**Background**

We sell a children's construction system online and want a robotics model for it: a useless machine in the shape of a comic animal's head. The child tips a paddle, the lid lifts, and a hidden finger tips the paddle back. It is sold as a kit. The child builds it, programs it from a tablet, plays with it and reuses the pieces. Most returns in this range are for parts broken in the parcel and for machines that don't run at first power-up.

**Goals**

- 20,000 kits a year, at a factory cost of about 35 euros.
- One play, from tipped paddle to shut lid, in under 4 s.
- The finger pushes the paddle with at least 0.5 N.
- 300 plays on one battery.
- With the lid shut, no more than 300 x 210 mm on the table and 140 mm high. Under 600 g with its battery.
- Eyes that wobble when the lid lands and survive being bent 15 degrees by a child.
- Built by hand, with a screwdriver at most.

**Constraints**

- It fits our block system: a 15 mm grid; round grooves of 4 mm with a 3 mm mouth, centred 2.2 mm below the face; 4 mm axles; 2.5 mm plug pins.
- It runs on one 9 V block battery (IEC 6LR61) or a 9 V adapter, at about 3 W in normal play.
- The free ends of the lid and the finger press on a hand with no more than 2 N. Forcing a moving part by hand must not break it.
- For ages 8 and up, indoors, to EN 71-1 and EN 62115. A stalled machine must stay safe.
- The packed kit survives drops from 0.8 m.

## Design

## What one play demands

Three things move: a paddle by hand, and a lid and a finger by power.

- **Paddle.** It must stay where it is put, so its hinge needs friction. The button's 0.5 N spring acts 11.25 mm from the hinge, which makes 0.0056 N m. I set the friction to 0.015 N m. At the paddle's tip, 42 mm out, that takes 0.36 N, so a 0.5 N push is enough.
- **Finger.** The tip runs on a radius of 95 mm, so the push needs at most 0.5 x 0.095 = 0.048 N m. The arm's weight adds about 0.007 N m.
- **Lid.** Even a solid 57 g deck, with its centre 52 mm from the hinge, needs 0.029 N m. About 16 g of snout parts, 0.13 m out, add 0.02. Call it 0.05 N m.

## Hiding a finger under a low lid

The deck's underside is 45 mm above the plate and the paddle's hinge is at 52.5 mm. Anything that slides straight out would push below the hinge. An arm can lie flat and swing up and over. Its pivot is 72 mm from the paddle's hinge, so the 95 mm tip reaches well above it. At home the finger stays below 42.5 mm, under the deck.

| Choice | Taken | Alternative | Why it loses |
|---|---|---|---|
| Finger's path | swinging arm | straight slide | passes under the paddle's hinge |
| Motors | one each for lid and arm | one for both | needs a linkage that lifts the lid before the arm moves and shuts it afterwards |
| Lid drive | round belt, 6 to 26.75 mm radius | gears of the same ratio | a stall would press 0.127 x 4.46 / 0.1575 = 3.6 N at the snout |
| First gear stage | worm | spur gears only | the lid could drive the motor back, so holding it up could draw current |

## One drive, used twice

The cost aim decides this. Both motions use the same motor and gearbox, so nine moulded pieces serve twice. The motors are plain brushed ones without encoders. The lid runs by time; only the arm has a home button.

The worm turns 19 teeth, then come 10 to 25 and 10 to 29: 19 x 2.5 x 2.9 = 138 to 1. Running dry, I estimate an efficiency of 0.29. A motor giving 1.6 mN m at 6,000 rpm then yields 0.0016 x 137.75 x 0.288 = 0.063 N m at 261 degrees a second, and twice that torque at stall. The arm needs 0.055. The worm's lead angle is 6.3 degrees against a friction angle of 12, so it holds without current.

Meshing gears alternate between PA6 and acetal, since unlike plastics wear less when dry. The two gear clusters run on brass pins. The output axle runs in plain bores of the frame.

## Slipping before breaking

- **Arm.** Its hub grips two flats on the axle with springy jaws, which let go at no more than 0.26 N m. The output teeth then see 0.26 / 0.00725 = 36 N.
- **Lid.** The belt slips at about 0.09 N m.
- **Paddle.** It folds back 136 degrees against its friction.
- **Arm's end stop.** The paddle frees its button at 100.5 degrees of arm travel, and the finger would slip under the paddle's lip at 105.3. A tail on the hub lands on the gearbox bed at 103.

## Pieces that grip by hand and come apart again

Pins of 4.06 mm slide into the 4 mm grooves, so 0.06 mm of interference gives the hold. Where a piece 7.5 mm thick has grooves in both faces, they are only 2.9 mm deep, because full ones would meet. A solid base plate would weigh 378 g of the 600 allowed. Mine has a 3 mm skin on ribs.

The eyes stand on moulded coils, so wobble and mounting are one piece.

| Pieces | Material | Process | What it asks of the shape |
|---|---|---|---|
| Base plate, deck, snout, eyes, trays, battery lid | ABS | injection moulding | draft, thin walls, cores for grooves |
| Blocks 15 and 30 mm long, girders, friction hinge, motor and button housings, gearbox frames, eye coils and their caps, worm, middle gear, plug sleeves | PA6 | injection moulding | slides for grooves; shear joints where welded |
| Flat, holder, bearing and angle blocks, wedges, hinges, cams, connectors, beds, cable guide, eye holders, button keys, arm hub, wings, disc, pulley, output axles, other gears | acetal | injection moulding | grooves in one direction where possible |
| Controller lid | PC, clear | injection moulding | slides behind the hooks' barbs |
| Plug pins, sockets, gear pins | brass C260 | cold heading; necks, cross holes and slits are cut afterwards | round profiles |
| Controller board | FR4 | board assembly | |

At 20,000 kits, one small block is needed 120,000 times a year. That pays for slides in its mould and rules out milling or printing.

Bought: motors, belt, switches, fuses, the battery and its snap, USB and supply sockets, a wave spring, screw and lock nut for the paddle, and a grooved steel pin as the lid's axle.

## Power and leads

One motor runs at a time, at about 0.3 A. Each has a resettable fuse that trips at 0.4 A, below the 0.6 A stall current. It holds only 0.2 A, so play after play has to be tried. Five twin leads with twenty plugs join the battery box, controller, motors and buttons. All of these stand on the fixed frame, so no lead crosses a moving joint. The lid motor's lead runs through a guide.

## Building, and changing a belt

The drives, buttons, controller, battery box, leads, eye coils with their caps, and the disc with its axle arrive built. That leaves no soldering or gear meshing to the child, and the eyes and arm travel unassembled. The child's order is:

1. arm drive and lid drive onto the plate
2. tower, paddle button and paddle
3. lid rest, home button and arm
4. rear posts, the plugs on motors and buttons, then the lid with eyes
5. disc, belt and the axle's bearing
6. controller, battery box and the remaining plugs

To change the belt, only the bearing block comes off. A coin opens the battery box.

## Check against the brief

| Target | Verdict |
|---|---|
| Factory cost 35 euros at 20,000 a year | not costed, which must be done before release; the shared drive, the timed lid and moulded pieces serve it |
| Play under 4 s | met by calculation: lid 50 degrees at 59 a second, twice, and arm 103 at 261, twice: 2.5 s at 9 V; starts, reversals and a run-down battery still have to be timed |
| Push 0.5 N | to be tested; (0.063 - 0.007) / 0.095 = 0.59 N running, on an estimated gear efficiency |
| 300 plays | to be tested; the motors use 0.3 A x 2.5 s x 300 = 62 mAh; the controller's draw, also between plays, must be added |
| 300 x 210 x 140 mm | met: 264 x 186 x 123 mm |
| Under 600 g | to be weighed; estimate 500 g |
| Eyes wobble, and survive 15 degrees | to be tested; wire strain about 0.45% at 20 degrees |
| Built by hand | to be tested; depends on the pins' fit |
| Block system | met: 15 mm grid; 4 mm grooves with a 3 mm mouth, centred 2.2 mm deep; 4 mm axles; 2.5 mm plug pins |
| 9 V, about 3 W | 9 V met; power up to a third over, and to be tested: 0.3 x 9 = 2.7 W for the motor, and up to 1.3 W for the controller, make 4.0 W. The controller's firmware must therefore keep its lamp dark and its radio idle while a motor runs, whatever the child programs, which isn't in the design yet; what the controller then draws has to be measured before release. A stalled motor takes 5.4 W until its fuse opens |
| Free ends under 2 N | to be tested; on the estimated gear efficiency, finger (0.127 + 0.007) / 0.095 = 1.4 N; snout (0.09 + 0.05) / 0.1575 = 0.9 N |
| Forced by hand | to be tested, once the gear teeth's strength at 36 N is worked out |
| Safe when stalled, EN 71-1, EN 62115, 0.8 m drops | to be tested; the packing isn't in the model yet and must be designed |
| Programmed from a tablet | not shown; a Bluetooth module is planned, its software has to be written and tried |

Trade-offs, and what stays open:

- The push has only 18% in hand and falls as the battery sags. This is open: if it measures under 0.5 N on a used battery, the gear ratio must rise.
- The finger returns the paddle 10 of its 19 degrees, which frees the button but doesn't lay it fully back. Whether that will do is a question to the buyer, not yet answered.
- The stop leaves 2.3 degrees before the finger slips under the lip; the tolerances have yet to be summed against that.
- With no sensor on the lid, its opening varies with voltage and belt slip. The arm needs 50 degrees, and the model has no stop for the open lid: a stop on which the belt can slip, or a lid switch, must be added.
- The belt's disc overhangs the plate by 6 mm. At the full 60 degrees the lid stands 193 mm high and the eyes swing about 40 mm behind the plate.
- The pins' hold needs moulds tuned to 0.02 mm.
- The slide switch cuts the battery, not an adapter; there, the controller's red key puts the motors to sleep while it is pressed, and only pulling the adapter's plug cuts the power.

design.py (build123d, millimetres) builds the pieces and their assembly, and ends with product, the parts list, where each made piece names the folder of its shop programs. Its other words: bodies: what moves as one, the first standing still; joins: how the copies of a body hold; joints: a tree, each at 0 in the pose drawn; after: joints that move first; holds_by: the pair that keeps a setting, or hand, or load; stops: copies that meet at the end of a range; couples: gears, screws, belts and cables; followers: pushed along until they touch; cables: drawn only; order: each copy with the way it comes from, and how far; show: about six seconds of the product at work; flexes: a piece that bends as the hinge; yearly: how many are made in a year; spec: the ratings, loads, sizes and flows of such a product; drives: what moves each axis; tools: tool points with their payload. Part 1 of 3:

FILE: design.py
"""Useless machine in a 15 mm building-block system: tip the paddle, and the lid lifts and a finger tips it back."""
from functools import cache
from math import acos, atan2, cos, degrees, hypot, pi, radians, sin, tan

from build123d import *


# ---- The block system: a round groove, and a mushroom pin that slides tightly into it either way
GRID = 15
HALF = GRID / 2
GROOVE_D, MOUTH = 4, 3
GROOVE_AXIS, SHALLOW = 2.2, 2.9  # below the face: the groove's middle, and the floor of a shallow groove
PIN_D, PIN_NECK, PIN_H = 4.06, 2.9, 2.8  # the undercut holds the pin and friction its place; the moulds are cut steel-safe and tuned against gauges to 0.02
TIGHT, RUN = 0.04, 0.2  # interference of a press fit, which a knurl, flat or shoulder backs where it carries load, and play of a running fit
WELD, WELD_DEPTH, WELD_PILOT = 0.2, 0.8, 0.1  # ultrasonic shear joint: what melts off a side, over this depth, and the play of its pilot
EDGE, LEAD_IN, DRAFT = 0.4, 0.3, 1
SLOPE = tan(radians(DRAFT))

# ---- Plates
PLATE_L, PLATE_W, PLATE_T = 258, 186, 7.5
PLATE_SKIN, PLATE_RIM, PLATE_RIB = 3, 2, 1.5  # ribbed underside
PLATE_COLUMNS, PLATE_ROWS = 17, 6
SLOT_BACK, SLOT_FRONT, ENTRY = 2.1, 3.3, 4.7  # the slot behind and before a seated pin, and its square entry
AXLE_D, AXLE_FLAT = 4, 1.3
AXLE_HOLE = AXLE_D + RUN
DECK_L, DECK_W, DECK_T = 120, 60, 7.5
DECK_LONG, DECK_SHORT = 25, 9  # lengths of the grooves from each side
DECK_WINDOW, DECK_WINDOW_Y = (8.5, 5.5), 8.5
DECK_LATTICE = [(-2.2, 3.7), (0, 1.5), (2.2, 3.7)]

# ---- Blocks, girders, wedges, hinges
BLOCK_CORE = 3  # core hole
GIRDER_WALL, GIRDER_FOOT = 2, 2.7
KEYHOLE = (7.5, 2.6)
SLIT, SLIT_L = 0.8, 3.4
WEDGE_APEX = {15: 17, 30: 6}  # from the thin end to where the faces would meet
WEDGE_CORES = {"30": (-3.2, 3.3), "60": (-2.4, 2.9), "button": (-0.5, 3)}
PRISM_H = GRID * sin(radians(60))
HOLDER_SLOT, HOLDER_POCKETS = 7, [((-HALF, -2.9), 2.5), ((-1.5, 1.9), 2.5), ((-HALF, HALF), 11)]  # x from and to, and the floor
LUG_R, HINGE_BASE, HINGE_HALF, CHEEK = 4.2, 3.1, 7, 4
BUSH_D, BUSH_BARB, BUSH_END, BUSH_SLIT = 5.8, 0.35, 1, 2  # slit, with a collar and a barb that take one cheek between them
FOOT_RECESS, FOOT_RECESS_DEPTH = [(-4, 0.7), (4, 0.7), (2.5, 3.5), (-2.5, 3.5)], 2
SCREW_D, SCREW_L, SCREW_HEAD = 2.5, 12, (4.5, 1.8)
NUT_AF, NUT_H, NUT_INSERT, NUT_SUNK = 5, 2, 0.75, 4.3  # lock nut
WAVE_D, WAVE_BORE, WAVE_H = 6, 4, 1.5  # a wave spring between the lugs, which the screw squeezes to this height
GUIDE_W, GUIDE_BORE, GUIDE_MOUTH = 8, 5, 2
ANGLE_LEG, ANGLE_H, ANGLE_TOP = 2, 10, 3.4

# ---- Green pieces and eyes
WING = [(7.5, 0), (-7.5, 0), (-7.5, 3.5), (-5.3, 9), (-1, 29.2), (6.6, 30.1), (6.8, 28.5), (0.3, 27.7), (-3.55, 7.5), (7.5, 7.5)]
WING_CORE = [(-6.3, 1.2), (-3.2, 1.2), (-3.2, 5), (-4.9, 7.2), (-6.3, 3.4)]
WING_CURL, WING_WALL = 4.5, 1.6
SNOUT_L, SNOUT_NOSE, SNOUT_SKIRT = 45, 8.5, 18.5
SNOUT_OUT = [(0, 15), (-3.75, 15), (-9.3, 12.2), (-30, 9.3), (-30, 0.5)]
SNOUT_IN = [(-1.6, 13), (-3.3, 13), (-8.7, 10.3), (-27.8, 7.6), (-28, 0.5)]
SNOUT_SHOULDER, SNOUT_WALL, RAIL_H = 5.5, 2, 5
STALK_D, STALK_BORE, STALK_FOOT, STALK_RING, COIL_H, CAP_H = 14, 8.6, 2.2, 2, 25, 6
COIL_WIRE, COIL_PITCH = 2.7, 5.8
COIL_FLANK = 12  # the coil is flat inside and its flanks lean by this angle
EYE_D, EYE_T, EYE_WALL, EYE_ROUND, EYE_PLATE, EYE_STUB, EYE_SEAT, EYE_GAP = 23, 10, 1.6, 1.5, 5, 8, 4, 1.2

# ---- Motor in its case
MOTOR_L, MOTOR_W, MOTOR_H, MOTOR_WALL, MOTOR_CHAMFER = 30, 20, 15, 1.5, 3
CAN_D, CAN_H, CAN_L, CAN_BOSS, SHAFT_D = 15.5, 12, 18.6, 1.2, 1.5
CAN_FRONT = -2 * MOTOR_WALL
CAN_BACK = CAN_FRONT - CAN_L
CAN_TAB = (2.5, 3, -3)  # length and place of a solder tab
MOTOR_SOCKET = (-26.3, 7.2, 4)  # x and y of the upright sockets, z of their cross holes
MOTOR_PIN_Z = 3.5
HATCH, HATCH_Z, HATCH_RIM = (10, 5), -2.5, 0.7  # the tabs are soldered through this opening in the back
BED_DOVETAIL, BED_TONGUE_L = (7, 8, 0.8), 12  # mouth, floor and depth of the groove by which a motor slides onto its beds
DOVE_NECK, DOVE_LIP, DOVE_T = 9, 1, 2.2  # the rail that the gearbox slides on
RAIL_RAMP, RAIL_CATCH, RAIL_BARB = 2, 4, 0.5  # a barb on the rail keeps the worm in mesh
CROSS_DEPTH = 5  # of the cross holes, so that a plug's tip springs in the socket's inner wall

# ---- Gearbox, module 0.5, 138 : 1; x and z from the middle of the motor's face
MODULE, PRESSURE, BACKLASH, SHIFT, DEDENDUM = 0.5, 20, 0.12, 0.25, 1.4
CLOSER = 0.1  # the spur gears' centres stand so much closer, since the load takes up their bearings' play
WORM_D, WORM_FROM, WORM_L = 4.5, 3, 6  # it ends clear of the middle gear, with room for the shaft's end play and its gate's stub
WORM_VENT, WORM_FLOOR = 1, 0.8  # the shaft stops on this step of the bore
WORM_LEAD = pi * MODULE
Z_WORM_WHEEL, Z_PINION, Z_WHEEL, Z_OUTPUT = 19, 10, 25, 29
FRAME_L, FRAME_WALL, FRAME_TOP, FRAME_BOTTOM, FRAME_TIE = 33, 1.5, 6, -9.5, 2
FRAME_IN = HALF - FRAME_WALL
GEAR_END = FRAME_IN - RUN
WORM_FACE, WHEEL_FACE, PINION_FACE, OUTPUT_FACE, OUTPUT_HUB_R = 3, 2.4, 7.4, 7, 2.8
GATE_POCKET_D, GATE_SUNK = 3, 0.6  # each gear's gate lies in a pocket, so that its stub stays under the face that runs on the frame
WORM_WHEEL_GATE, MIDDLE_GATE, OUTPUT_GATE = (2.05, 0), (3.3, 0), (0, 4.3)
GEAR_PIN_D, GEAR_PIN_L, GEAR_PIN_HEAD = 2, 14, 2.8
FIRST_AT, OUTPUT_AT = (8, -(WORM_D + MODULE * Z_WORM_WHEEL) / 2), (22, -3.5)
FIRST_SPAN, SECOND_SPAN = (MODULE * (Z_PINION + count) / 2 - CLOSER for count in (Z_WHEEL, Z_OUTPUT))
FRAME_PEGS, FRAME_PEG_D = [(4.2, -6.5), (29, -6.5)], 2.5  # holes in the far wall, by which a bed holds the gearbox
GEAR_BED_X, GEAR_BED_FROM, GEAR_BED_WALL, GEAR_BED_H = 22.5, 2, 2, 11  # its front pin and its rear end, from the motor's face; floor and wall; height
COLLAR_D, COLLAR_TO, AXLE_SEAT, SEAT_FLAT = 6, 8.5, 11.4, 1.6
HUB_R, HUB_L, HUB_JAW, HUB_SLIT = 4.5, 13, 8.2, 2
NIB_AT, NIB_H, NIB_LEAD, NIB_BACK = 9.1, 0.3, 1.4, 0.5  # from the collar: a nib in one jaw clicks into the axle's neck with 35 N, and lets go with 60 N
HUB_TAIL = (9, 5)  # length and width of the tail that ends the arm's swing
HUB_SLIP_NM = 0.26  # a hand that forces the arm springs the jaws over the axle's two flats at 0.19 up to this; the stalled motor gives 0.13

# ---- Belt drive
BELT_D, BELT_VEE, BELT_R_PULLEY, BELT_R_DISC = 1.5, 30, 6, 26.75
DISC_R, DISC_T, DISC_RIM, DISC_WEB, DISC_HUB_R, DISC_HUB_L, DISC_GAP = 30, 5.5, 22.5, 3.9, 3.6, 13.5, 1
KIDNEY_R, KIDNEY_W, KIDNEY_ARC, DISC_PEG = 18.5, 7, 16, 5.5
PULLEY_R, PULLEY_L = 7.5, 13
LID_AXLE_L = 45

# ---- Plugs, sockets and push buttons
PLUG_W, PLUG_H, PLUG_CROSS = 5, 11.5, 4.5
PLUG_PANEL, PLUG_PANEL_Z, PLUG_SEAM = (3.4, 8), 5, 0.12
PLUG_PIN_D, PLUG_PIN_L, PLUG_BODY_D, PLUG_BODY_L = 2.5, 6, 3.6, 6.6
PLUG_TIP_D, PLUG_TIP_L, PLUG_NECK_D, PLUG_SLIT = 2.55, 1.1, 2.35, (0.8, 3.5)  # only the tip touches, on two springy prongs, and pulls out with 8 N
BARREL_D, BARREL_TOP, CRIMP_STRANDS, CRIMP_JACKET = 1.9, 10.6, (0.7, 2.1), (1.3, 1.5)  # crimp barrel; bore and depth for 0.14 mm2 of strands, and for their insulation
SOCKET_D, SOCKET_L, CROSS_SOCKET_L = 4, 6.5, 7
SOCKET_LIP, SOCKET_MOUTH, SOCKET_GRIP = 0.5, 2.9, 2.9  # a socket is pressed in from inside against a lip, and its knurl lies in this length of bore
BOARD_SOCKET_D, SOCKET_TAIL, LID_HOLE = 3.6, (1.8, 2.4), 4.4
LEAD_D, WIRE_D = 1.2, 0.5
BUTTON_L, BUTTON_T, BUTTON_WALL, BUTTON_SKIN = 30, 7.5, 1.2, 1
BUTTON_IN = BUTTON_T / 2 - BUTTON_SKIN
BUTTON_SOCKETS = [(-4.2, 26.6), (1.1, 26.6), (4.2, 21.4)]
BUTTON_REBATE = 0.5  # the cover's lip is welded into it
KEY_AT, KEY_L, KEY_PROUD, KEY_STROKE, KEY_FLANGE, KEY_FLANGE_L = 7.7, 11, 1.2, 1.5, 0.9, 12.8  # the case stops the paddle before the key bottoms
SNAP_SIZE, SNAP_HOLE, SNAP_PITCH, SNAP_TAB = (6, 4.2, 8), 1.6, 2.5, 2  # a long-stroke detector switch of the D2A size: 3 of travel, and it changes over at 1.4
PLUNGER = (3.5, 2, 1.6)  # free height and section
PLUNGER_SET, KEY_POCKET = 0.8, 1.1  # the key sits so deep on it and holds it 0.8 in: it switches at 0.6 of the key's stroke, and 0.7 of its travel is never used
KEY_BACK = -HALF + BUTTON_WALL + KEY_FLANGE
SNAP_TOP = KEY_BACK - KEY_POCKET + PLUNGER[0] - PLUNGER_SET
SNAP_PEG = (SNAP_TOP + 4.3, KEY_AT)

# ---- Controller, from the middle of its underside
TRAY_W, TRAY_H, TRAY_WALL, LID_T, LID_NOTCH, TRAY_GROOVE_H = 60, 13.5, 1.5, 1.5, 0.8, 10
BOARD_L, BOARD_W, BOARD_T, BOARD_TOP = 51, 56.4, 1.6, 6
BOARD_POSTS, PEG_D = [(-18.75, 15), (18.75, 15), (18.75, -15), (-16, -15)], 2
PORTS = {"M1": (-22.5, 22.5), "M2": (-22.5, 7.5), "9V": (-22.5, -22.5), "I1": (15, 22.5), "I2": (15, 7.5), "I3": (15, -7.5), "I4": (15, -22.5)}
PORT_OUT = (-22.5, -13)
BOARD_SOCKETS = [(x + dx, y) for x, y in PORTS.values() for dx in (0, HALF)] + [PORT_OUT]
TACT_AT, TACT_W, TACT_H, TACT_TOP, TACT_STEM, TACT_STROKE, DISH_D = (-19, -2), 6, 3.6, 9.5, 3.5, 0.25, 13
USB_X, USB_SIZE, USB_OUT, USB_WALL = 4.3, (7.7, 9.2, 3.9), 0.6, 1.05  # USB mini-B; it overhangs the board, so that the plug goes home
JACK_X, JACK_Z, JACK_SIZE, JACK_BORE, JACK_NOSE = -7.5, 11, (5, 11, 7.4), 3.7, 4.7  # for a 3.45 mm supply plug
HOOK_W, HOOK_NOTCH, BARB, BARB_H = 6, 8, 0.35, 1
TRAY_HOOK_T, BOX_HOOK_T = 1, 0.85
BARB_BACK, HOOK_LEAD = 0.3, 0.4  # the barb holds at 50 degrees; its 27 degree lead-in starts so far inside the wall
COIN_SLOT = (10, 2)  # a lid is prised off here
TRAY_CATCH_X, TRAY_CATCH_Z, TRAY_HOOK_FACE = 15, 9.5, TRAY_W / 2 - TRAY_WALL - 0.08

# ---- Battery box, from the middle of its underside
BOX_L, BOX_W, BOX_H, BOX_WALL, BOX_FLOOR, BOX_TUNNEL, BOX_LIP = 75, 31.5, 15.8, 2, 1.4, 4.1, 1.05
BOX_STEP, BOX_TOP, BOX_SLOPE, BOX_SKIN = 19.2, 23, (-22.3, -18.4), 1.2
BOX_CATCHES, BOX_CATCH_Z = (-29, 0, 29), 13.4
BOX_HOOK_ROOTS = (BOX_STEP - BOX_SKIN, 20, 20)  # slits free each hook up to here: 4.9 long on the step and 6.9 elsewhere; the lid shuts with 20 N
BOX_SOCKETS = [(-33, 10), (-25.5, 10)]
SLIDER_AT, SLIDER_BODY, SLIDER_KNOB, SLIDER_STROKE = (-30.5, -4.5), (6, 12, 5), (3.5, 5.5, 4.4), 3
SLIDER_PITCH = 4
FUSE_D, FUSE_T, FUSE_PITCH, FUSE_DROP = 7.4, 3, 5, 7.2
CELL_SIZE, CELL_STUD, CELL_PITCH, CELL_X = (46, 26.5, 17.5), 2.5, 12.7, -11  # IEC 6LR61, at its largest

# ---- Where things stand: x, y and heights above the plate
TOWER_X, POST_X, POST_Y, REST_X, DRIVE_Y = -75, 105, 22.5, 30, 52.5
LID_H, PADDLE_H, DECK_H, MOTOR_AXIS_H = 37.5, 52.5, 45, 15
DECK_X = POST_X + HALF - DECK_L / 2
DECK_FRONT = DECK_X - DECK_L / 2
EYE_Y, PADDLE_TILT, ARM_DROOP, ARM_Y = 19, 19, 3.5, -8
ARM_MOTOR_X, LID_MOTOR_X = TOWER_X + HALF + MOTOR_L, TOWER_X - HALF + MOTOR_L
ARM_L = HUB_L + 3 * GRID
HOME_SLOT_X, HOME_X, HOME_H, HOME_LEAN, HOME_PRESSED = 60, 64.7, 6, 30, 0.9
TRAY_AT, BOX_AT = (-67.5, -60), (45, -60)
BELT_Y = DECK_W / 2 + DISC_GAP + DISC_T / 2
LID_OPEN, PADDLE_BACK, EYE_NOD = 60, 136.5, 20
ARM_OUT = 103  # the paddle has freed its key at 100.5, and the finger would slip under its lip at 105.3

ON, UNDER = (Align.CENTER, Align.CENTER, Align.MIN), (Align.CENTER, Align.CENTER, Align.MAX)
FLIP = Rot(180, 0, 0)


# ================================================================ features that many pieces share
@cache
def lobe(d, neck, depth=None):
    """Section of a groove or pin, below a face at y = 0."""
    with BuildSketch() as s:
        with Locations((0, -GROOVE_AXIS)):
            Circle(d / 2)
        Rectangle(neck, GROOVE_AXIS, align=(Align.CENTER, Align.MAX))
        if depth:
            Rectangle(2 * d, depth, align=(Align.CENTER, Align.MAX), mode=Mode.INTERSECT)
    return s.sketch


@cache
def groove(length, depth=None):
    """The room of a groove along y, below a face at z = 0."""
    with BuildPart() as p:
        extrude(Plane.XZ * lobe(GROOVE_D, MOUTH, depth), amount=length / 2, both=True)
    return p.part


@cache
def open_slot(length, depth):
    """A groove along y that runs right through a thin wall."""
    with BuildPart() as p:
        add(groove(length))
        with Locations((0, 0, -GROOVE_AXIS)):
            Box(GROOVE_D, length, depth - GROOVE_AXIS, align=UNDER)
    return p.part


@cache
def pin():
    """The mushroom pin, below a face at z = 0."""
    with BuildPart() as p:
        extrude(Plane.XZ * lobe(PIN_D, PIN_NECK, PIN_H), amount=PIN_D, both=True)
        extrude(Plane.YZ * lobe(PIN_D, PIN_NECK, PIN_H), amount=PIN_D, both=True, mode=Mode.INTERSECT)
    return p.part


@cache
def brick(x, y, z, edge=0):
    """A box between limits; edge rounds its upright edges."""
    with BuildPart() as p:
        with Locations((x[0], y[0], z[0])):
            Box(x[1] - x[0], y[1] - y[0], z[1] - z[0], align=Align.MIN)
        if edge:
            fillet(p.edges().filter_by(Axis.Z), edge)
    return p.part


def span(size, middle=0):
    return middle - size / 2, middle + size / 2


def outline(points, rounds=None):
    """A closed outline; rounds gives the radius at some of its corners, by their number."""
    with BuildSketch() as s:
        Polygon(*points, align=None)
        for k, radius in (rounds or {}).items():
            fillet(s.vertices().sort_by_distance(points[k])[0], radius)
    return s.sketch


def turned(profile):
    with BuildPart() as p:
        revolve(Plane.XZ * outline(profile), axis=Axis.Z)
    return p.part


@cache
def flatted(less=0):
    """Section of the 4 mm axle with its flat."""
    with BuildSketch() as s:
        Circle((AXLE_D - less) / 2)
        with Locations((0, AXLE_FLAT - less / 2)):
            Rectangle(AXLE_D, AXLE_D, align=(Align.CENTER, Align.MIN), mode=Mode.SUBTRACT)
    return s.sketch


@cache
def two_flats(less=0):
    """Section of the axle's outer end."""
    with BuildSketch() as s:
        Circle((AXLE_D - less) / 2)
        Rectangle(AXLE_D, 2 * SEAT_FLAT - less, mode=Mode.INTERSECT)
    return s.sketch


@cache
def bed_dovetail(more=0):
    """Section of the motor's groove or of its bed's tongue, above a face at y = 0."""
    neck, top, depth = BED_DOVETAIL
    return outline([(-(neck + more) / 2, 0), ((neck + more) / 2, 0), ((top + more) / 2, depth), (-(top + more) / 2, depth)])


@cache
def mouth(d):
    """The lead-in of a bore, below a face at z = 0."""
    with BuildPart() as p:
        Cone(d / 2 - LEAD_IN, d / 2 + LEAD_IN, 2 * LEAD_IN, align=UNDER)
    return p.part


def ends(part, axis=Axis.Z):
    """The edges of both end faces."""
    groups = part.edges().group_by(axis)
    return groups[0] + groups[-1]


# ================================================================ plates
def make_base_plate():
    columns = [GRID * (k - PLATE_COLUMNS // 2) for k in range(PLATE_COLUMNS)]
    ribs = [HALF / 2 + 2 * GRID * k for k in range(PLATE_ROWS // 2)] + [(PLATE_W + PLATE_RIB) / 2 - PLATE_RIM]
    with BuildPart() as column:  # the pockets and keyhole slots from the middle to one edge
        with BuildSketch():
            for y0, y1 in zip(ribs, ribs[1:]):
                with Locations((0, (y0 + y1) / 2)):
                    Rectangle(GRID - PLATE_RIB, y1 - y0 - PLATE_RIB)
        extrude(amount=PLATE_T - PLATE_SKIN, taper=DRAFT)
        with Locations(*[(0, HALF + GRID * row, PLATE_T) for row in range(PLATE_ROWS)]):
            add(Pos(0, (SLOT_FRONT - SLOT_BACK) / 2, 0) * open_slot(SLOT_FRONT + SLOT_BACK, PLATE_SKIN))
            add(brick(span(ENTRY), (SLOT_FRONT, SLOT_FRONT + ENTRY), (-PLATE_SKIN, 0)))
    with BuildPart() as middle:
        with BuildSketch():
            Rectangle(PLATE_L - 2 * PLATE_RIM, HALF - PLATE_RIB)
        extrude(amount=PLATE_T - PLATE_SKIN, taper=DRAFT)
        with Locations(*[(x + HALF, 0, PLATE_T) for x in columns[:-1]]):
            Cylinder(AXLE_HOLE / 2, PLATE_SKIN, align=UNDER)
    with BuildPart() as p:
        with BuildSketch():
            Rectangle(PLATE_L, PLATE_W)
        extrude(amount=PLATE_T, taper=DRAFT)
        add([middle.part, *(Rot(0, 0, turn) * Pos(x, 0, 0) * column.part for turn in (0, 180) for x in columns)], clean=False, mode=Mode.SUBTRACT)
    return p.part


def deck_grooves(side):
    """The grooves that open on one long side of the deck."""
    rooms = []
    for k in range(1, round(DECK_L / HALF)):
        length = DECK_LONG if k % 2 else DECK_SHORT
        at = Pos(k * HALF - DECK_L / 2, side * (DECK_W - length) / 2, 0)
        rooms += [at * Pos(0, 0, DECK_T) * groove(length, SHALLOW), at * FLIP * groove(length, SHALLOW)]
    return rooms + [Pos(end * DECK_L / 2, side * DECK_W / 4, DECK_T / 2) * Rot(0, end * 90, 0) * groove(DECK_W / 2) for end in (1, -1)]


def make_deck():
    bays = round(DECK_L / GRID) - 1
    with BuildPart() as windows:
        with BuildSketch():
            with GridLocations(GRID, 2 * GRID, bays, 2):
                SlotOverall(DECK_WINDOW[0], AXLE_HOLE)
            with GridLocations(GRID, 2 * DECK_WINDOW_Y, bays, 2):
                RectangleRounded(*DECK_WINDOW, EDGE)
            with GridLocations(HALF, 0, 2 * bays + 1, 1):
                Circle(AXLE_HOLE / 2)
            with GridLocations(HALF, 0, 2 * bays, 1):
                for turn in (0, 180):
                    Polygon(*DECK_LATTICE, align=None, rotation=turn)
        extrude(amount=DECK_T / 2, taper=DRAFT)
        mirror(about=Plane.XY.offset(DECK_T / 2))
    with BuildPart() as p:
        with BuildSketch(Plane.XY.offset(DECK_T / 2)):
            Rectangle(DECK_L, DECK_W)
        extrude(amount=DECK_T / 2, both=True, taper=DRAFT)
        add(windows.part, mode=Mode.SUBTRACT)
        add(deck_grooves(1) + deck_grooves(-1), mode=Mode.SUBTRACT)
    return p.part


# ================================================================ blocks: each stands on z = 0 with its pin below
def side_grooves(low, high):
    return [Rot(0, 0, turn) * Pos(0, -HALF, (low + high) / 2) * Rot(90, 0, 0) * groove(high - low) for turn in range(0, 360, 90)]


def cross_groove(length):
    return Pos(0, 0, length) * Rot(0, 0, 90) * groove(GRID)


def block(length):
    with BuildPart() as p:
        add(brick(span(GRID), span(GRID), (0, length), EDGE))
        add([*side_grooves(0, length), cross_groove(length)], mode=Mode.SUBTRACT)
        with Locations((0, 0, GIRDER_WALL)):
            Cone(BLOCK_CORE / 2 - 0.35, BLOCK_CORE / 2 - 0.05, length - GIRDER_WALL, align=ON, mode=Mode.SUBTRACT)
        add(pin())
    return p.part


def make_block_15():
    return block(GRID)


def make_block_30():
    return block(2 * GRID)


@cache
def keyhole():
    with BuildSketch() as s:
        Rectangle(KEYHOLE[1], KEYHOLE[0])
        Circle(AXLE_HOLE / 2)
    return s.sketch


def girder_corner(length):
    """The open corner, which widens toward -x."""
    inner, low, high = HALF - GIRDER_WALL, GIRDER_FOOT, length - GROOVE_AXIS
    with BuildPart() as p:
        with BuildSketch(Plane.YZ.offset(-HALF)):
            with Locations((GIRDER_WALL, (low + high) / 2)):
                Rectangle(GRID + RUN, high - low + 2 * RUN)
        extrude(amount=HALF + inner, taper=0.75 * DRAFT)
    return p.part


def girder(length, twin=False):
    """Walls at +x and -y; the top has a slot that opens toward +y, or a second pin."""
    inner = HALF - GIRDER_WALL
    with BuildPart() as p:
        add(brick(span(GRID), span(GRID), (0, length), EDGE))
        add(girder_corner(length), mode=Mode.SUBTRACT)
        if twin:
            add([Pos(0, 0, length) * FLIP * pin()])
        else:
            add([Pos(0, (HALF - SLOT_BACK) / 2, length) * groove(HALF + SLOT_BACK, GROOVE_AXIS)], mode=Mode.SUBTRACT)
        for wall in (Plane.YZ.offset(inner), Plane.XZ.offset(inner)):
            with BuildSketch(wall):
                with Locations(*[(0, HALF + z) for z in range(0, length, GRID)]):
                    add(keyhole())
            extrude(amount=GIRDER_WALL, both=True, mode=Mode.SUBTRACT)
        add(pin())
    return p.part


def make_girder_15():
    return girder(GRID)


def make_girder_30():
    return girder(2 * GRID)


def make_twin_girder():
    return girder(GRID, twin=True)


def low_block():
    """The block 7.5, with grooves along y in its sides."""
    with BuildPart() as p:
        Box(GRID, GRID, HALF, align=ON)
        fillet(p.edges().filter_by(Axis.Y), EDGE)
        with Locations(*[Pos(end * HALF, 0, HALF / 2) * Rot(0, end * 90, 0) for end in (1, -1)]):
            add(groove(GRID), mode=Mode.SUBTRACT)
    return p.part


def make_flat_block():
    with BuildPart() as p:
        add(low_block())
        with Locations(Pos(0, 0, HALF), FLIP):
            add(groove(GRID, SHALLOW), mode=Mode.SUBTRACT)
    return p.part


def make_bed_block():
    """Two of these hold the lid's motor by their tongues."""
    with BuildPart() as p:
        add([low_block(), pin()])
        with BuildSketch(Plane.XZ):
            with Locations((0, HALF)):
                add(bed_dovetail(PIN_D - GROOVE_D))
        extrude(amount=BED_TONGUE_L / 2, both=True)
        with BuildSketch(Plane.XZ):  # core hole
            with Locations((0, HALF / 2)):
                SlotOverall(HALF / 2 + EDGE, BLOCK_CORE, rotation=90)
        extrude(amount=HALF, both=True, mode=Mode.SUBTRACT)
    return p.part


def make_cam():
    """Two pins back to back, which join two grooves at any right angle."""
    with BuildPart() as p:
        add([pin(), FLIP * pin()])
    return p.part


def make_spring_cam():
    """A slit strip that fills a block's groove, with a pin on its middle."""
    with BuildPart() as p:
        with BuildSketch(Plane.XZ):
            add(lobe(PIN_D, PIN_NECK, PIN_H), rotation=180)
            with Locations((0, PIN_H)):
                SlotOverall(SLIT_L, SLIT, rotation=90, mode=Mode.SUBTRACT)
        extrude(amount=HALF, both=True)
        add(pin())
    return p.part


def connector(length):
    """A slit strip along y: a short lobe above z = 0, a full one below."""
    with BuildPart() as p:
        with BuildSketch(Plane.XZ):
            add(lobe(PIN_D, PIN_NECK))
            add(lobe(PIN_D, PIN_NECK, PIN_H), rotation=180)
            with Locations((0, PIN_H), (0, -GROOVE_AXIS - PIN_D / 2)):
                SlotOverall(SLIT_L, SLIT, rotation=90, mode=Mode.SUBTRACT)
        extrude(amount=length / 2, both=True)
    return p.part


def make_connector_15():
    return connector(GRID)


def make_connector_30():
    return connector(2 * GRID)


def wedge_top(angle):
    """The sloping face of a wedge whose thin end is at +x."""
    apex = HALF + WEDGE_APEX[angle]
    return Pos(apex, 0, 0) * Rot(0, angle, 0) * Pos(-apex, 0, 0)


def sloped(base, top):
    """A prism from a base between two x up to a 15 mm face with a groove."""
    corners = [(top * Pos(x, 0, 0)).position for x in (HALF, -HALF)]
    with BuildPart() as p:
        extrude(Plane.XZ * outline([(base[0], 0), (base[1], 0), *((c.X, c.Z) for c in corners)], dict.fromkeys(range(4), EDGE)), amount=HALF, both=True)
        add([top * groove(GRID)], mode=Mode.SUBTRACT)
    return p.part


def wedge_core(x, z):
    return Pos(x, -HALF + GIRDER_WALL, z) * Rot(-90, 0, 0) * Solid.make_cone(1.35, 1.5, GRID - GIRDER_WALL)


def make_wedge_15():
    with BuildPart() as p:
        add([sloped(span(GRID), wedge_top(15)), pin()])
    return p.part


def make_wedge_30():
    with BuildPart() as p:
        add([sloped(span(GRID), wedge_top(30)), pin()])
        add([wedge_core(*WEDGE_CORES["30"])], mode=Mode.SUBTRACT)
    return p.part


def make_button_wedge():
    """A 30 degree wedge with its pin off the middle."""
    x = HOME_X - HOME_SLOT_X
    with BuildPart() as p:
        add([sloped(span(GRID, x - 1.5), Location((x, 0, HOME_H), (0, HOME_LEAN, 0))), pin()])
        add([wedge_core(*WEDGE_CORES["button"])], mode=Mode.SUBTRACT)
    return p.part


def make_wedge_60():
    with BuildPart() as p:
        extrude(Plane.XZ * outline([(-HALF, 0), (HALF, 0), (0, PRISM_H)], dict.fromkeys(range(3), EDGE)), amount=HALF, both=True)
        with Locations(Location((HALF / 2, 0, PRISM_H / 2), (0, 60, 0))):
            add(groove(GRID), mode=Mode.SUBTRACT)
        add([wedge_core(*WEDGE_CORES["60"])], mode=Mode.SUBTRACT)
        add(pin())
    return p.part


def three_grooves():
    return [Pos(0, 0, HALF) * Rot(0, turn, 0) * Pos(0, 0, HALF) * groove(GRID) for turn in (-90, 0, 90)]


def make_holder_block():
    """Holds the controller by a cam in its groove at +x."""
    with BuildPart() as p:
        add(brick(span(GRID), span(GRID), (0, GRID), EDGE))
        add(three_grooves(), mode=Mode.SUBTRACT)
        for x, floor in HOLDER_POCKETS:
            add(brick(x, span(HOLDER_SLOT), (floor, GRID)), mode=Mode.SUBTRACT)
        add(pin())
    return p.part


def make_bearing_block():
    with BuildPart() as p:
        add(brick(span(GRID), span(GRID), (0, GRID), EDGE))
        add(three_grooves(), mode=Mode.SUBTRACT)
        with BuildSketch(Plane.XZ):
            with Locations((0, HALF)):
                Circle(AXLE_HOLE / 2)
            with Locations((-3, 2.8), (3, 2.8)):  # core holes
                Circle(BLOCK_CORE / 2)
        extrude(amount=HALF, both=True, mode=Mode.SUBTRACT)
        with Locations(*[Pos(0, side * HALF, HALF) * Rot(-side * 90, 0, 0) for side in (1, -1)]):
            add(mouth(AXLE_HOLE), mode=Mode.SUBTRACT)
        add(pin())
    return p.part


def make_angle_block():
    """An L with a pin on each outer face: its short leg lies on z = 0, its long leg stands at +x."""
    with BuildPart() as p:
        add(brick(span(ANGLE_H), span(GRID), (0, ANGLE_LEG)))
        add(brick((ANGLE_H / 2 - ANGLE_TOP, ANGLE_H / 2), span(GRID), (0, GRID)))
        for z in ((1.5, 7), (8.5, 13.5)):
            add(brick(span(1.2, (ANGLE_H - ANGLE_TOP) / 2), (-HALF, -HALF + 4), z), mode=Mode.SUBTRACT)
        add([pin(), Pos(ANGLE_H / 2, 0, HALF) * Rot(0, -90, 0) * pin()])
    return p.part


# ================================================================ hinges: the axis lies along y, 7.5 above the base
def hinge_half(width, lugs):
    with BuildPart() as p:
        shoulder, land = HALF - HINGE_BASE, HALF - HINGE_HALF
        base = [(-HINGE_HALF, 0), (HINGE_HALF, 0), (HINGE_HALF, land), (shoulder, HINGE_BASE), (-shoulder, HINGE_BASE), (-HINGE_HALF, land)]
        extrude(Plane.XZ * outline(base), amount=width / 2, both=True)
        for y0, y1 in lugs:
            with BuildSketch(Plane.XZ.offset(-y1)):
                with Locations((0, HALF)):
                    Circle(LUG_R)
                    Rectangle(2 * LUG_R, HALF - 1, align=(Align.CENTER, Align.MAX))
            extrude(amount=y1 - y0)
    return p.part


def hinge_bore(d, y0=-HALF, y1=HALF):
    return Pos(0, y0, HALF) * Rot(-90, 0, 0) * Solid.make_cylinder(d / 2, y1 - y0)


def bush_seats(face):
    """Room for the bush's collar or barb at both mouths of a bore."""
    return [hinge_bore(BUSH_D + 2 * BUSH_BARB + RUN / 2, *y) for y in ((-face, BUSH_END - face), (face - BUSH_END, face))]


def make_hinge_claw():
    with BuildPart() as p:
        add([hinge_half(GRID, [(-HALF, CHEEK - HALF), (HALF - CHEEK, HALF)]), pin()])
        add([hinge_bore(BUSH_D + RUN / 2), *bush_seats(HALF)], mode=Mode.SUBTRACT)
    return p.part


def make_hinge_tongue():
    width = GRID - 2 * CHEEK - RUN
    with BuildPart() as p:
        add([hinge_half(GRID, [span(width)]), pin()])
        add([hinge_bore(BUSH_D + RUN), *bush_seats(width / 2)], mode=Mode.SUBTRACT)
        add(brick(span(GRID), span(MOUTH), span(AXLE_D, HALF)), mode=Mode.SUBTRACT)
    return p.part


def make_hinge_bush():
    with BuildPart() as p:
        r, out, catch, neck = BUSH_D / 2, BUSH_D / 2 + BUSH_BARB, HALF - CHEEK - 0.05, HALF - BUSH_END + 0.05
        with BuildSketch(Plane.XZ):
            Polygon((0, -HALF), (r - RUN, -HALF), (r, RUN - HALF), (r, catch - BUSH_END), (out, catch - RUN), (out, catch), (r, catch),
                    (r, neck), (out, neck), (out, HALF), (0, HALF), align=None)
        revolve(axis=Axis.Z)
        Hole(AXLE_HOLE / 2)
        add(brick((0, GRID), span(BUSH_SLIT), span(GRID)), mode=Mode.SUBTRACT)
    return p.part


def make_friction_foot():
    with BuildPart() as p:
        add(hinge_half(GRID, [(-HALF, -RUN)]))
        add([hinge_bore(SCREW_D + RUN), hinge_bore(SCREW_HEAD[0] + 2 * RUN, y1=SCREW_HEAD[1] - HALF), hinge_bore(WAVE_D + RUN, -WAVE_H, 0)], mode=Mode.SUBTRACT)
        with Locations(Pos(0, -HALF / 2, 0) * FLIP):
            add(groove(HALF, SHALLOW), mode=Mode.SUBTRACT)
        with Locations(Pos(0, (SLOT_BACK - RUN) / 2, 0) * FLIP):  # the groove ends in a window under the leaf
            add(open_slot(SLOT_BACK + RUN, HINGE_BASE), mode=Mode.SUBTRACT)
        extrude(Plane.XZ.offset(HALF) * outline(FOOT_RECESS), amount=FOOT_RECESS_DEPTH, dir=(0, 1, 0), mode=Mode.SUBTRACT)
    return p.part


def make_friction_leaf():
    with BuildPart() as p:
        add([hinge_half(GRID, [(0, HALF)]), pin()])
        add([hinge_bore(SCREW_D + RUN)], mode=Mode.SUBTRACT)
        with BuildSketch(Plane.XZ.offset(-HALF)):  # nut pocket
            with Locations((0, HALF)):
                RegularPolygon(NUT_AF / 2 + 0.03, 6, major_radius=False)
        extrude(amount=NUT_SUNK, mode=Mode.SUBTRACT)
    return p.part


def make_friction_screw():
    with BuildPart() as p:
        Cylinder(SCREW_HEAD[0] / 2, SCREW_HEAD[1], align=ON)
        fillet(p.edges().sort_by(Axis.Z)[-1], EDGE)
        add(brick(span(0.7), span(GRID), (1, SCREW_HEAD[1])), mode=Mode.SUBTRACT)
        Cylinder(SCREW_D / 2, SCREW_L, align=UNDER)
    return p.part


def make_lock_nut():
    with BuildPart() as p:
        with BuildSketch():
            RegularPolygon(NUT_AF / 2, 6, major_radius=False)
        extrude(amount=NUT_H)
        with Locations((0, 0, NUT_H)):
            Cone(NUT_AF / 2 - 0.15, NUT_AF / 2 - 0.5, NUT_INSERT, align=ON)
        Hole(SCREW_D / 2)
    return p.part


def make_wave_spring():
    with BuildPart() as p:
        Cylinder(WAVE_D / 2, WAVE_H, align=ON)
        Hole(WAVE_BORE / 2)
    return p.part


def make_cable_guide():
    with BuildPart() as p:
        add([hinge_half(GUIDE_W, [span(GUIDE_W)]), pin()])
        add([hinge_bore(GUIDE_BORE), Location((0, 0, HALF), (0, 20, 0)) * brick(span(GUIDE_MOUTH), span(GRID), (0, GRID))], mode=Mode.SUBTRACT)
    return p.part


# ================================================================ green pieces and eyes
def make_wing():
    """Half of the paddle, and the finger."""
    with BuildPart() as p:
        with BuildSketch(Plane.XZ):
            add(outline(WING, {1: EDGE, 2: 2, 3: 8, 4: WING_CURL, 5: EDGE, 6: EDGE, 7: WING_CURL - WING_WALL, 8: EDGE}))
            add(outline(WING_CORE, dict.fromkeys((0, 1, 3), 0.7)), mode=Mode.SUBTRACT)
        extrude(amount=HALF, both=True)
        with Locations(Pos(0, 0, HALF), FLIP):
            add(groove(GRID, SHALLOW), mode=Mode.SUBTRACT)
        with Locations(Location((HALF, 0, HALF / 2), (0, 90, 0))):
            add(groove(GRID), mode=Mode.SUBTRACT)
    return p.part


def snout_rail_groove():
    return Pos(-SNOUT_L / 2, -HALF / 2, 0) * Rot(0, 0, 90) * FLIP * groove(SNOUT_L, SHALLOW)


def snout_room():
    """The hollow under the skin."""
    with BuildPart() as p:
        section = [*SNOUT_IN, (-DECK_W / 2 + SNOUT_WALL, -1), (SNOUT_IN[0][0], -1)]
        extrude(Plane.YZ * outline(section, {3: SNOUT_SHOULDER - SNOUT_WALL}), amount=SNOUT_L, dir=(-1, 0, 0))
    return p.part


def make_near_snout():
    plan = [(0, 1), (-SNOUT_L, 1), (-SNOUT_L, -SNOUT_NOSE), (-SNOUT_SKIRT, -DECK_W / 2), (0, -DECK_W / 2)]
    swept = Vector(plan[3][1] - plan[2][1], plan[2][0] - plan[3][0]).normalized()
    with BuildPart() as p:
        extrude(Plane.YZ * outline([*SNOUT_OUT, (0, SNOUT_OUT[-1][1])], {2: 4, 3: SNOUT_SHOULDER}), amount=SNOUT_L, dir=(-1, 0, 0))
        with BuildSketch():
            Polygon(*plan, align=None)
        extrude(amount=GRID + 1, taper=0.75 * DRAFT, mode=Mode.INTERSECT)
        leading = max(p.faces().filter_by(GeomType.PLANE), key=lambda f: f.normal_at().dot(swept))
        chamfer([e for e in leading.edges() if e.center().Z > 1 and e.center().X > 0.4 - SNOUT_L], 0.7)
        add(snout_room(), mode=Mode.SUBTRACT)
        extrude(Plane.YZ.offset(-RUN) * outline([(0, 0), (RUN - HALF, 0), (-HALF, RAIL_H), (0, RAIL_H)]), amount=SNOUT_L - 2 * RUN, dir=(-1, 0, 0))
        add([snout_rail_groove()], mode=Mode.SUBTRACT)
    return p.part


def make_far_snout():
    with BuildPart() as p:
        add(make_near_snout())
        mirror(about=Plane.XZ, mode=Mode.REPLACE)
    return p.part


def make_eye_spring():
    """A moulded coil between a foot and a ring."""
    r, lean = (STALK_D - 0.1 - COIL_WIRE) / 2, radians(COIL_FLANK)
    a, b = COIL_WIRE / 2 * sin(lean), COIL_WIRE / 2 * cos(lean)
    root = STALK_BORE / 2 - 0.3
    wide = b + (r + a - root) * tan(lean)
    with BuildPart() as turn:
        with BuildSketch(Plane.XZ):
            with BuildLine():
                ThreePointArc((r + a, -b), (r + COIL_WIRE / 2, 0), (r + a, b))
                Polyline((r + a, b), (root, wide), (root, -wide), (r + a, -b))
            make_face()
        sweep(path=Edge.make_helix(COIL_PITCH, COIL_PITCH, r), is_frenet=True)
    with BuildPart() as p:
        Cylinder(STALK_D / 2, STALK_FOOT, align=ON)
        with Locations((0, 0, COIL_H)):
            Cylinder(STALK_D / 2, STALK_RING, align=UNDER)
        for k in range(round(COIL_H / COIL_PITCH)):
            add([Location((0, 0, 0.9 + k * COIL_PITCH), (0, 0, 20)) * turn.part])
        add(brick(span(2 * GRID), span(2 * GRID), (0, COIL_H)), mode=Mode.INTERSECT)
        with Locations((0, 0, STALK_FOOT - 0.5)):
            Cylinder(STALK_BORE / 2, COIL_H, align=ON, mode=Mode.SUBTRACT)
        add(pin())
    return p.part


def make_stalk_cap():
    with BuildPart() as p:
        Cylinder(STALK_D / 2, CAP_H, align=ON)
        Cylinder((STALK_BORE + WELD) / 2, WELD_DEPTH, align=UNDER)  # a light shear joint and its pilot
        Cylinder((STALK_BORE - WELD_PILOT) / 2, STALK_RING, align=UNDER)
        chamfer(p.edges().sort_by(Axis.Z)[0], LEAD_IN)
        with Locations((0, 0, 0.6)):
            Cylinder(STALK_BORE / 2 - 1.2, 2 * STALK_RING, align=UNDER, mode=Mode.SUBTRACT)
        add([cross_groove(CAP_H)], mode=Mode.SUBTRACT)
    return p.part


def make_eye_holder():
    with BuildPart() as p:
        with Locations(Location((-HALF - EYE_GAP, 0, EYE_PLATE / 2), (0, -90, 0))):
            Cone((EYE_SEAT + TIGHT) / 2, (EYE_SEAT + TIGHT) / 2 - EYE_STUB * SLOPE, EYE_STUB, align=ON)  # stub
        chamfer(p.edges().sort_by(Axis.X)[0], LEAD_IN)
        add([brick(span(GRID), span(GRID), (0, EYE_PLATE), EDGE), brick((-HALF - EYE_GAP, -HALF), span(HALF), (0, EYE_PLATE)), pin()])
    return p.part


def make_eye():
    """A wheel, hollow from behind."""
    hub = AXLE_D / 2 + 1.2
    with BuildPart() as p:
        with BuildSketch():
            Circle(EYE_D / 2)
        extrude(amount=EYE_T, taper=DRAFT)
        fillet(p.edges().sort_by(Axis.Z)[-1], EYE_ROUND)
        with BuildSketch(Plane.XZ):
            lean, deep = 0.15, EYE_T - EYE_WALL
            Polygon((hub, 0), (EYE_D / 2 - EYE_WALL, 0), (EYE_D / 2 - EYE_WALL - lean, deep), (hub + lean, deep), align=None)
        revolve(axis=Axis.Z, mode=Mode.SUBTRACT)
        Cone(EYE_SEAT / 2, EYE_SEAT / 2 - deep * SLOPE, deep, align=ON, mode=Mode.SUBTRACT)
        add([FLIP * mouth(EYE_SEAT)], mode=Mode.SUBTRACT)
    return p.part


# ================================================================ motor: its face is at x = 0, its sockets on top
def motor_section():
    y, z, c = MOTOR_W / 2, MOTOR_H / 2, MOTOR_CHAMFER
    return outline([(-y, z), (-y, c - z), (c - y, -z), (y - c, -z), (y, c - z), (y, z)], {0: EDGE, 5: EDGE})


@cache
def can_section(more=0):
    with BuildSketch() as s:
        Circle((CAN_D + more) / 2)
        Rectangle(2 * CAN_D, CAN_H + more, mode=Mode.INTERSECT)
    return s.sketch


def motor_room():
    """The room for the can and its wires; two bosses around the sockets stop the can."""
    with BuildPart() as p:
        extrude(Plane.YZ.offset(MOTOR_WALL - MOTOR_L) * can_section(0.1), amount=MOTOR_L - 2 * MOTOR_WALL, dir=(1, 0, 0))
        for side in (1, -1):
            add(brick((-MOTOR_L, CAN_BACK), span(MOTOR_W / 2, side * (MOTOR_SOCKET[1] + 2)), (MOTOR_H / 2 - CROSS_SOCKET_L, MOTOR_H)), mode=Mode.SUBTRACT)
    return p.part


def motor_socket_bores():
    x, y, _ = MOTOR_SOCKET
    return [Pos(x, side * y, MOTOR_H / 2 - CROSS_SOCKET_L) * Solid.make_cylinder((SOCKET_D - TIGHT) / 2, CROSS_SOCKET_L) for side in (1, -1)]


def motor_cross_hole(side):
    return Location((MOTOR_SOCKET[0], side * (MOTOR_W / 2 - CROSS_DEPTH), MOTOR_SOCKET[2]), (-side * 90, 0, 0)) * Solid.make_cylinder(PLUG_PIN_D / 2 + 0.1, CROSS_DEPTH)


def hatch_step(more, depth):
    """The hatch's opening, so much larger all round, from the motor's back inward."""
    with BuildPart() as p:
        with BuildSketch(Plane.YZ.offset(-MOTOR_L)):
            with Locations((0, HATCH_Z)):
                RectangleRounded(HATCH[0] + 2 * more, HATCH[1] + 2 * more, 1 + more)
        extrude(amount=depth)
    return p.part


def motor_groove():
    with BuildPart() as p:
        with BuildSketch(Plane.YZ.offset(-MOTOR_L)):
            with Locations((0, -MOTOR_H / 2)):
                add(bed_dovetail())
        extrude(amount=MOTOR_L - MOTOR_WALL)
    return p.part


def make_motor_case():
    with BuildPart() as p:
        extrude(Plane.YZ.offset(-MOTOR_L) * motor_section(), amount=MOTOR_L - MOTOR_WALL, dir=(1, 0, 0))
        add([motor_room(), *motor_socket_bores()], mode=Mode.SUBTRACT)
        add([motor_cross_hole(1), motor_cross_hole(-1), motor_groove()], mode=Mode.SUBTRACT)
        add([hatch_step(0, MOTOR_WALL), hatch_step(HATCH_RIM, MOTOR_WALL - WELD_DEPTH)], mode=Mode.SUBTRACT)
        with Locations(Location((-MOTOR_L, 0, MOTOR_PIN_Z), (0, 90, 0))):
            add(pin())
    return p.part


def make_motor_hatch():
    """A rim, a shear joint and a pilot; it is welded in once the tabs are soldered."""
    with BuildPart() as p:
        add(hatch_step(HATCH_RIM - WELD_PILOT, MOTOR_WALL - WELD_DEPTH))
        add(hatch_step(WELD, MOTOR_WALL))
        add(hatch_step(-WELD_PILOT / 2, MOTOR_WALL + EDGE))
    return p.part


def make_motor_cap():
    with BuildPart() as p:
        extrude(Plane.YZ * motor_section(), amount=MOTOR_WALL, dir=(-1, 0, 0))
        with BuildSketch(Plane.YZ.offset(CAN_FRONT)):
            add(can_section(0.1 - WELD_PILOT))
            add(can_section(-2.2), mode=Mode.SUBTRACT)
        extrude(amount=MOTOR_WALL)
        with BuildSketch(Plane.YZ.offset(-MOTOR_WALL)):  # shear joint
            add(can_section(0.1 + 2 * WELD))
            add(can_section(-2.2), mode=Mode.SUBTRACT)
        extrude(amount=-WELD_DEPTH)
        add(brick((0, DOVE_T), span(DOVE_NECK - RUN), span(MOTOR_H)))
        add(brick((DOVE_LIP, DOVE_T), span(2 * FRAME_IN + TIGHT), span(MOTOR_H)))
        with BuildSketch(Plane.YZ.offset(DOVE_LIP)):
            Polygon((-FRAME_IN, -RAIL_RAMP), (-FRAME_IN - RAIL_BARB, EDGE - RAIL_CATCH), (-FRAME_IN - RAIL_BARB, -RAIL_CATCH), (-FRAME_IN, -RAIL_CATCH), align=None)
        extrude(amount=DOVE_T - DOVE_LIP)
        Cylinder(WORM_D / 2 + MODULE + RUN, GRID, rotation=(0, 90, 0), mode=Mode.SUBTRACT)  # it passes over the worm
    return p.part


def make_motor_can():
    with BuildPart() as p:
        extrude(Plane.YZ.offset(CAN_BACK) * can_section(), amount=CAN_L, dir=(1, 0, 0))
        with Locations(Location((CAN_BACK + CAN_L / 2, 0, 0), (0, 90, 0))):
            Cylinder(2, CAN_L + 2 * CAN_BOSS)
        for side in (1, -1):
            add(brick((CAN_BACK - CAN_TAB[0], CAN_BACK), span(0.3, side * CAN_TAB[1]), span(1.5, CAN_TAB[2])))
        with Locations(Location((CAN_BACK - CAN_BOSS, 0, 0), (0, 90, 0))):
            Cylinder(SHAFT_D / 2 + 0.02, MOTOR_L, align=ON, mode=Mode.SUBTRACT)
    return p.part


def make_motor_shaft():
    """Its rear end stands on an anvil while the worm is pressed on."""
    with BuildPart() as p:
        with Locations((0, 0, CAN_BACK - CAN_BOSS)):
            Cylinder(SHAFT_D / 2, WORM_FROM + WORM_L - WORM_FLOOR - CAN_BACK + CAN_BOSS, align=ON)
        chamfer(p.edges().sort_by(Axis.Z)[-1], RUN / 2)
    return p.part


# ================================================================ gearbox: the gears' z points to the output's side
def between_shafts():
    """Where the second cluster stands, from the two centre distances."""
    dx, dz = OUTPUT_AT[0] - FIRST_AT[0], OUTPUT_AT[1] - FIRST_AT[1]
    far = hypot(dx, dz)
    way = atan2(dz, dx) + acos((FIRST_SPAN**2 + far**2 - SECOND_SPAN**2) / (2 * FIRST_SPAN * far))
    return FIRST_AT[0] + FIRST_SPAN * cos(way), FIRST_AT[1] + FIRST_SPAN * sin(way)


SECOND_AT = between_shafts()


@cache
def teeth(count, shift=0):
    """An involute gear with a tooth on +x."""
    pitch, alpha = MODULE * count / 2, radians(PRESSURE)
    base, tip, root = pitch * cos(alpha), pitch + MODULE * (1 + shift), pitch - MODULE * (DEDENDUM - shift)
    half = (MODULE * (pi / 2 + 2 * shift * tan(alpha)) - BACKLASH / 2) / (2 * pitch) + tan(alpha) - alpha
    start = max(base, root + 0.05)
    radii = [start + (tip - start) * k / 3 for k in range(4)]
    flank = [(r, half - tan(acos(base / r)) + acos(base / r)) for r in radii]
    with BuildSketch() as s:
        with BuildLine():
            for k in range(count):
                at = lambda r, a, k=k: (r * cos(a + 2 * pi * k / count), r * sin(a + 2 * pi * k / count))
                foot = flank[0][1]
                Spline(*[at(r, -a) for r, a in flank])
                Line(at(tip, -flank[-1][1]), at(tip, flank[-1][1]))
                Spline(*[at(r, a) for r, a in flank])
                Polyline(at(start, foot), at(root, foot), at(root, -foot, k + 1), at(start, -foot, k + 1))
        make_face()
    return s.sketch

def make_worm():
    root, tip = WORM_D / 2 - DEDENDUM * MODULE, WORM_D / 2 + MODULE
    gap = lambda r: (WORM_LEAD + BACKLASH) / 4 + (r - WORM_D / 2) * tan(radians(PRESSURE))
    with BuildPart() as turn:
        with BuildSketch(Plane.XZ):
            Polygon((root, -gap(root)), (tip + 0.1, -gap(tip + 0.1)), (tip + 0.1, gap(tip + 0.1)), (root, gap(root)), align=None)
        sweep(path=Edge.make_helix(WORM_LEAD, WORM_LEAD, WORM_D / 2), is_frenet=True)
    with BuildPart() as p:
        Cylinder(tip, WORM_L, rotation=(0, 0, 50), align=ON)
        for k in range(-1, round(WORM_L / WORM_LEAD) + 1):
            add([Pos(0, 0, k * WORM_LEAD) * turn.part], mode=Mode.SUBTRACT)
        Cylinder((SHAFT_D - TIGHT) / 2, WORM_L - WORM_FLOOR, align=ON, mode=Mode.SUBTRACT)
        Cylinder(WORM_VENT / 2, WORM_L, align=ON, mode=Mode.SUBTRACT)
        add([FLIP * mouth(SHAFT_D - TIGHT)], mode=Mode.SUBTRACT)
    return p.part


def gate_pocket(place, face):
    """The room round a gate, in the end face at z = face."""
    return Pos(*place, face - GATE_SUNK) * Solid.make_cylinder(GATE_POCKET_D / 2, 2 * GATE_SUNK)


def cluster(hub, gears, pocket):
    """A hub (radius, from, to) and gears (teeth, shift, from, to) that run as one on a brass pin."""
    with BuildPart() as p:
        with BuildSketch(Plane.XY.offset(hub[1])):
            Circle(hub[0])
        extrude(amount=hub[2] - hub[1], taper=DRAFT)
        for count, shift, z0, z1 in gears:
            extrude(Plane.XY.offset(z0) * teeth(count, shift), amount=z1 - z0, dir=(0, 0, 1))
        Hole((GEAR_PIN_D + RUN / 2) / 2)
        with Locations(Pos(0, 0, GEAR_END), FLIP * Pos(0, 0, GEAR_END)):
            add(mouth(GEAR_PIN_D), mode=Mode.SUBTRACT)
        add([pocket], mode=Mode.SUBTRACT)
    return p.part


def make_worm_wheel():
    return cluster((2.9, WORM_FACE / 2, GEAR_END), [(Z_WORM_WHEEL, 0, *span(WORM_FACE)), (Z_PINION, SHIFT, -GEAR_END, -WORM_FACE / 2)], gate_pocket(WORM_WHEEL_GATE, GEAR_END))


def make_middle_gear():
    low, high = WHEEL_FACE - GEAR_END, GEAR_END - PINION_FACE
    return cluster((3.2, low, high), [(Z_WHEEL, -SHIFT, -GEAR_END, low), (Z_PINION, SHIFT, high, GEAR_END)], gate_pocket(MIDDLE_GATE, -GEAR_END))


def make_output_gear():
    """Its hub reaches the frame's far wall, which backs it while the axle is pressed in."""
    with BuildPart() as p:
        extrude(Plane.XY.offset(GEAR_END - OUTPUT_FACE) * teeth(Z_OUTPUT, -SHIFT), amount=OUTPUT_FACE, dir=(0, 0, 1))
        with BuildSketch(Plane.XY.offset(GEAR_END - OUTPUT_FACE)):
            Circle(OUTPUT_HUB_R + RUN / 4)
        extrude(amount=OUTPUT_FACE - 2 * GEAR_END, taper=0.75 * DRAFT)
        extrude(flatted(2 * TIGHT), amount=GEAR_END, both=True, mode=Mode.SUBTRACT)
        extrude(Plane.XY.offset(-GEAR_END) * flatted(-RUN / 2), amount=2 * GEAR_END - OUTPUT_FACE, mode=Mode.SUBTRACT)
        add([Pos(0, 0, GEAR_END) * mouth(AXLE_D - TIGHT), gate_pocket(OUTPUT_GATE, GEAR_END)], mode=Mode.SUBTRACT)
    return p.part


def make_output_axle():
    """One flat for its gear; outside the collar, two flats and a neck for the hub or the pulley."""
    tip, nib, neck = COLLAR_TO + AXLE_SEAT, COLLAR_TO + NIB_AT, SEAT_FLAT - NIB_H - RUN / 2
    flank = (AXLE_D / 2 - neck) * NIB_BACK / NIB_H
    with BuildPart() as p:
        with Locations((0, 0, -HALF)):
            Cylinder(AXLE_D / 2, HALF + tip, align=ON)
        chamfer(p.edges().sort_by(Axis.Z)[0], LEAD_IN)
        chamfer(p.edges().sort_by(Axis.Z)[-1], 2 * LEAD_IN)
        with BuildSketch(Plane.XZ):
            Polygon((AXLE_D / 2, nib - NIB_LEAD - LEAD_IN), (neck, nib - NIB_LEAD + EDGE), (neck, nib), (AXLE_D / 2, nib + flank), align=None)
        revolve(axis=Axis.Z, mode=Mode.SUBTRACT)
        add(brick(span(AXLE_D), (AXLE_FLAT, AXLE_D), (-HALF, GEAR_END)), mode=Mode.SUBTRACT)
        add([Rot(0, 0, turn) * brick(span(AXLE_D), (SEAT_FLAT, AXLE_D), (COLLAR_TO, tip)) for turn in (0, 180)], mode=Mode.SUBTRACT)
        with Locations((0, 0, COLLAR_TO)):
            Cylinder(COLLAR_D / 2, COLLAR_TO - HALF - RUN / 2, align=UNDER)
    return p.part


def gearbox_bores(side):
    """The seats of pins and axle in one side wall, and in the wall at +y the window for the rail's barb and the holes for a bed."""
    def bore(at, d, depth):
        return Pos(at[0], side * HALF, at[1]) * Rot(side * 90, 0, 0) * Solid.make_cylinder(d / 2, depth)
    pins = [bore(at, GEAR_PIN_D - TIGHT, FRAME_WALL) for at in (FIRST_AT, SECOND_AT)]
    recesses = [bore(at, d, HALF - GEAR_PIN_L / 2) for at, d in ((FIRST_AT, GEAR_PIN_HEAD + RUN), (SECOND_AT, AXLE_HOLE))]
    window = brick((DOVE_LIP, DOVE_T + RUN), (FRAME_IN, HALF), (RAIL_RAMP - RUN, RAIL_CATCH + 0.05))
    far = [window, *(bore(at, FRAME_PEG_D, FRAME_WALL) for at in FRAME_PEGS)] if side > 0 else []
    return [*pins, *recesses, *far, bore(OUTPUT_AT, AXLE_HOLE, FRAME_WALL)]


def gearbox_slot():
    return Pos(FRAME_L, 0, (FRAME_TOP - SLOT_BACK) / 2) * Rot(0, 90, 0) * Rot(0, 0, 90) * groove(FRAME_TOP + SLOT_BACK, GROOVE_AXIS)


def make_gearbox_frame():
    height = (FRAME_BOTTOM, FRAME_TOP)
    with BuildPart() as p:
        add(brick((0, FRAME_L), span(GRID), height, EDGE))
        add(brick((DOVE_T, FRAME_L - GROOVE_AXIS), span(2 * FRAME_IN), height), mode=Mode.SUBTRACT)
        above = (FRAME_BOTTOM + FRAME_TIE, FRAME_TOP)
        add([brick((DOVE_LIP, DOVE_T), span(2 * FRAME_IN), above), brick((0, DOVE_LIP), span(DOVE_NECK), above)], mode=Mode.SUBTRACT)
        add([gearbox_slot(), *gearbox_bores(1), *gearbox_bores(-1)], mode=Mode.SUBTRACT)
    return p.part


def gear_pin_profile():
    r, head, top = GEAR_PIN_D / 2, GEAR_PIN_HEAD / 2, GEAR_PIN_L / 2 - HALF
    return [(0, top), (head, top), (head, 0), (r, 0), (r, GEAR_PIN_L - RUN), (r - RUN, GEAR_PIN_L), (0, GEAR_PIN_L)]


def make_gear_pin():
    """Knurled under its head."""
    return turned(gear_pin_profile())


def make_lid_axle():
    """The grooves of its middle third bite in the disc's hub; it is pressed in on the bench, down to the floor of a nest."""
    with BuildPart() as p:
        Cylinder(AXLE_D / 2, LID_AXLE_L, align=ON)
        chamfer(ends(p), EDGE)
    return p.part


HUB_BACK = HALF - ARM_Y - COLLAR_TO  # the hub's face against the axle's collar


def hub_groove():
    """It is wider along the jaws, so that the connector doesn't spread them."""
    face = Plane((-HUB_R, -HALF, 0), x_dir=(0, 0, 1), z_dir=(1, 0, 0))
    with BuildPart() as p:
        extrude(face * lobe(GROOVE_D, MOUTH, SHALLOW), amount=HUB_R + HUB_L, dir=(1, 0, 0))
        extrude(face * lobe(GROOVE_D + RUN, MOUTH + RUN, SHALLOW), amount=HUB_R + HUB_JAW, dir=(1, 0, 0))
    return p.part
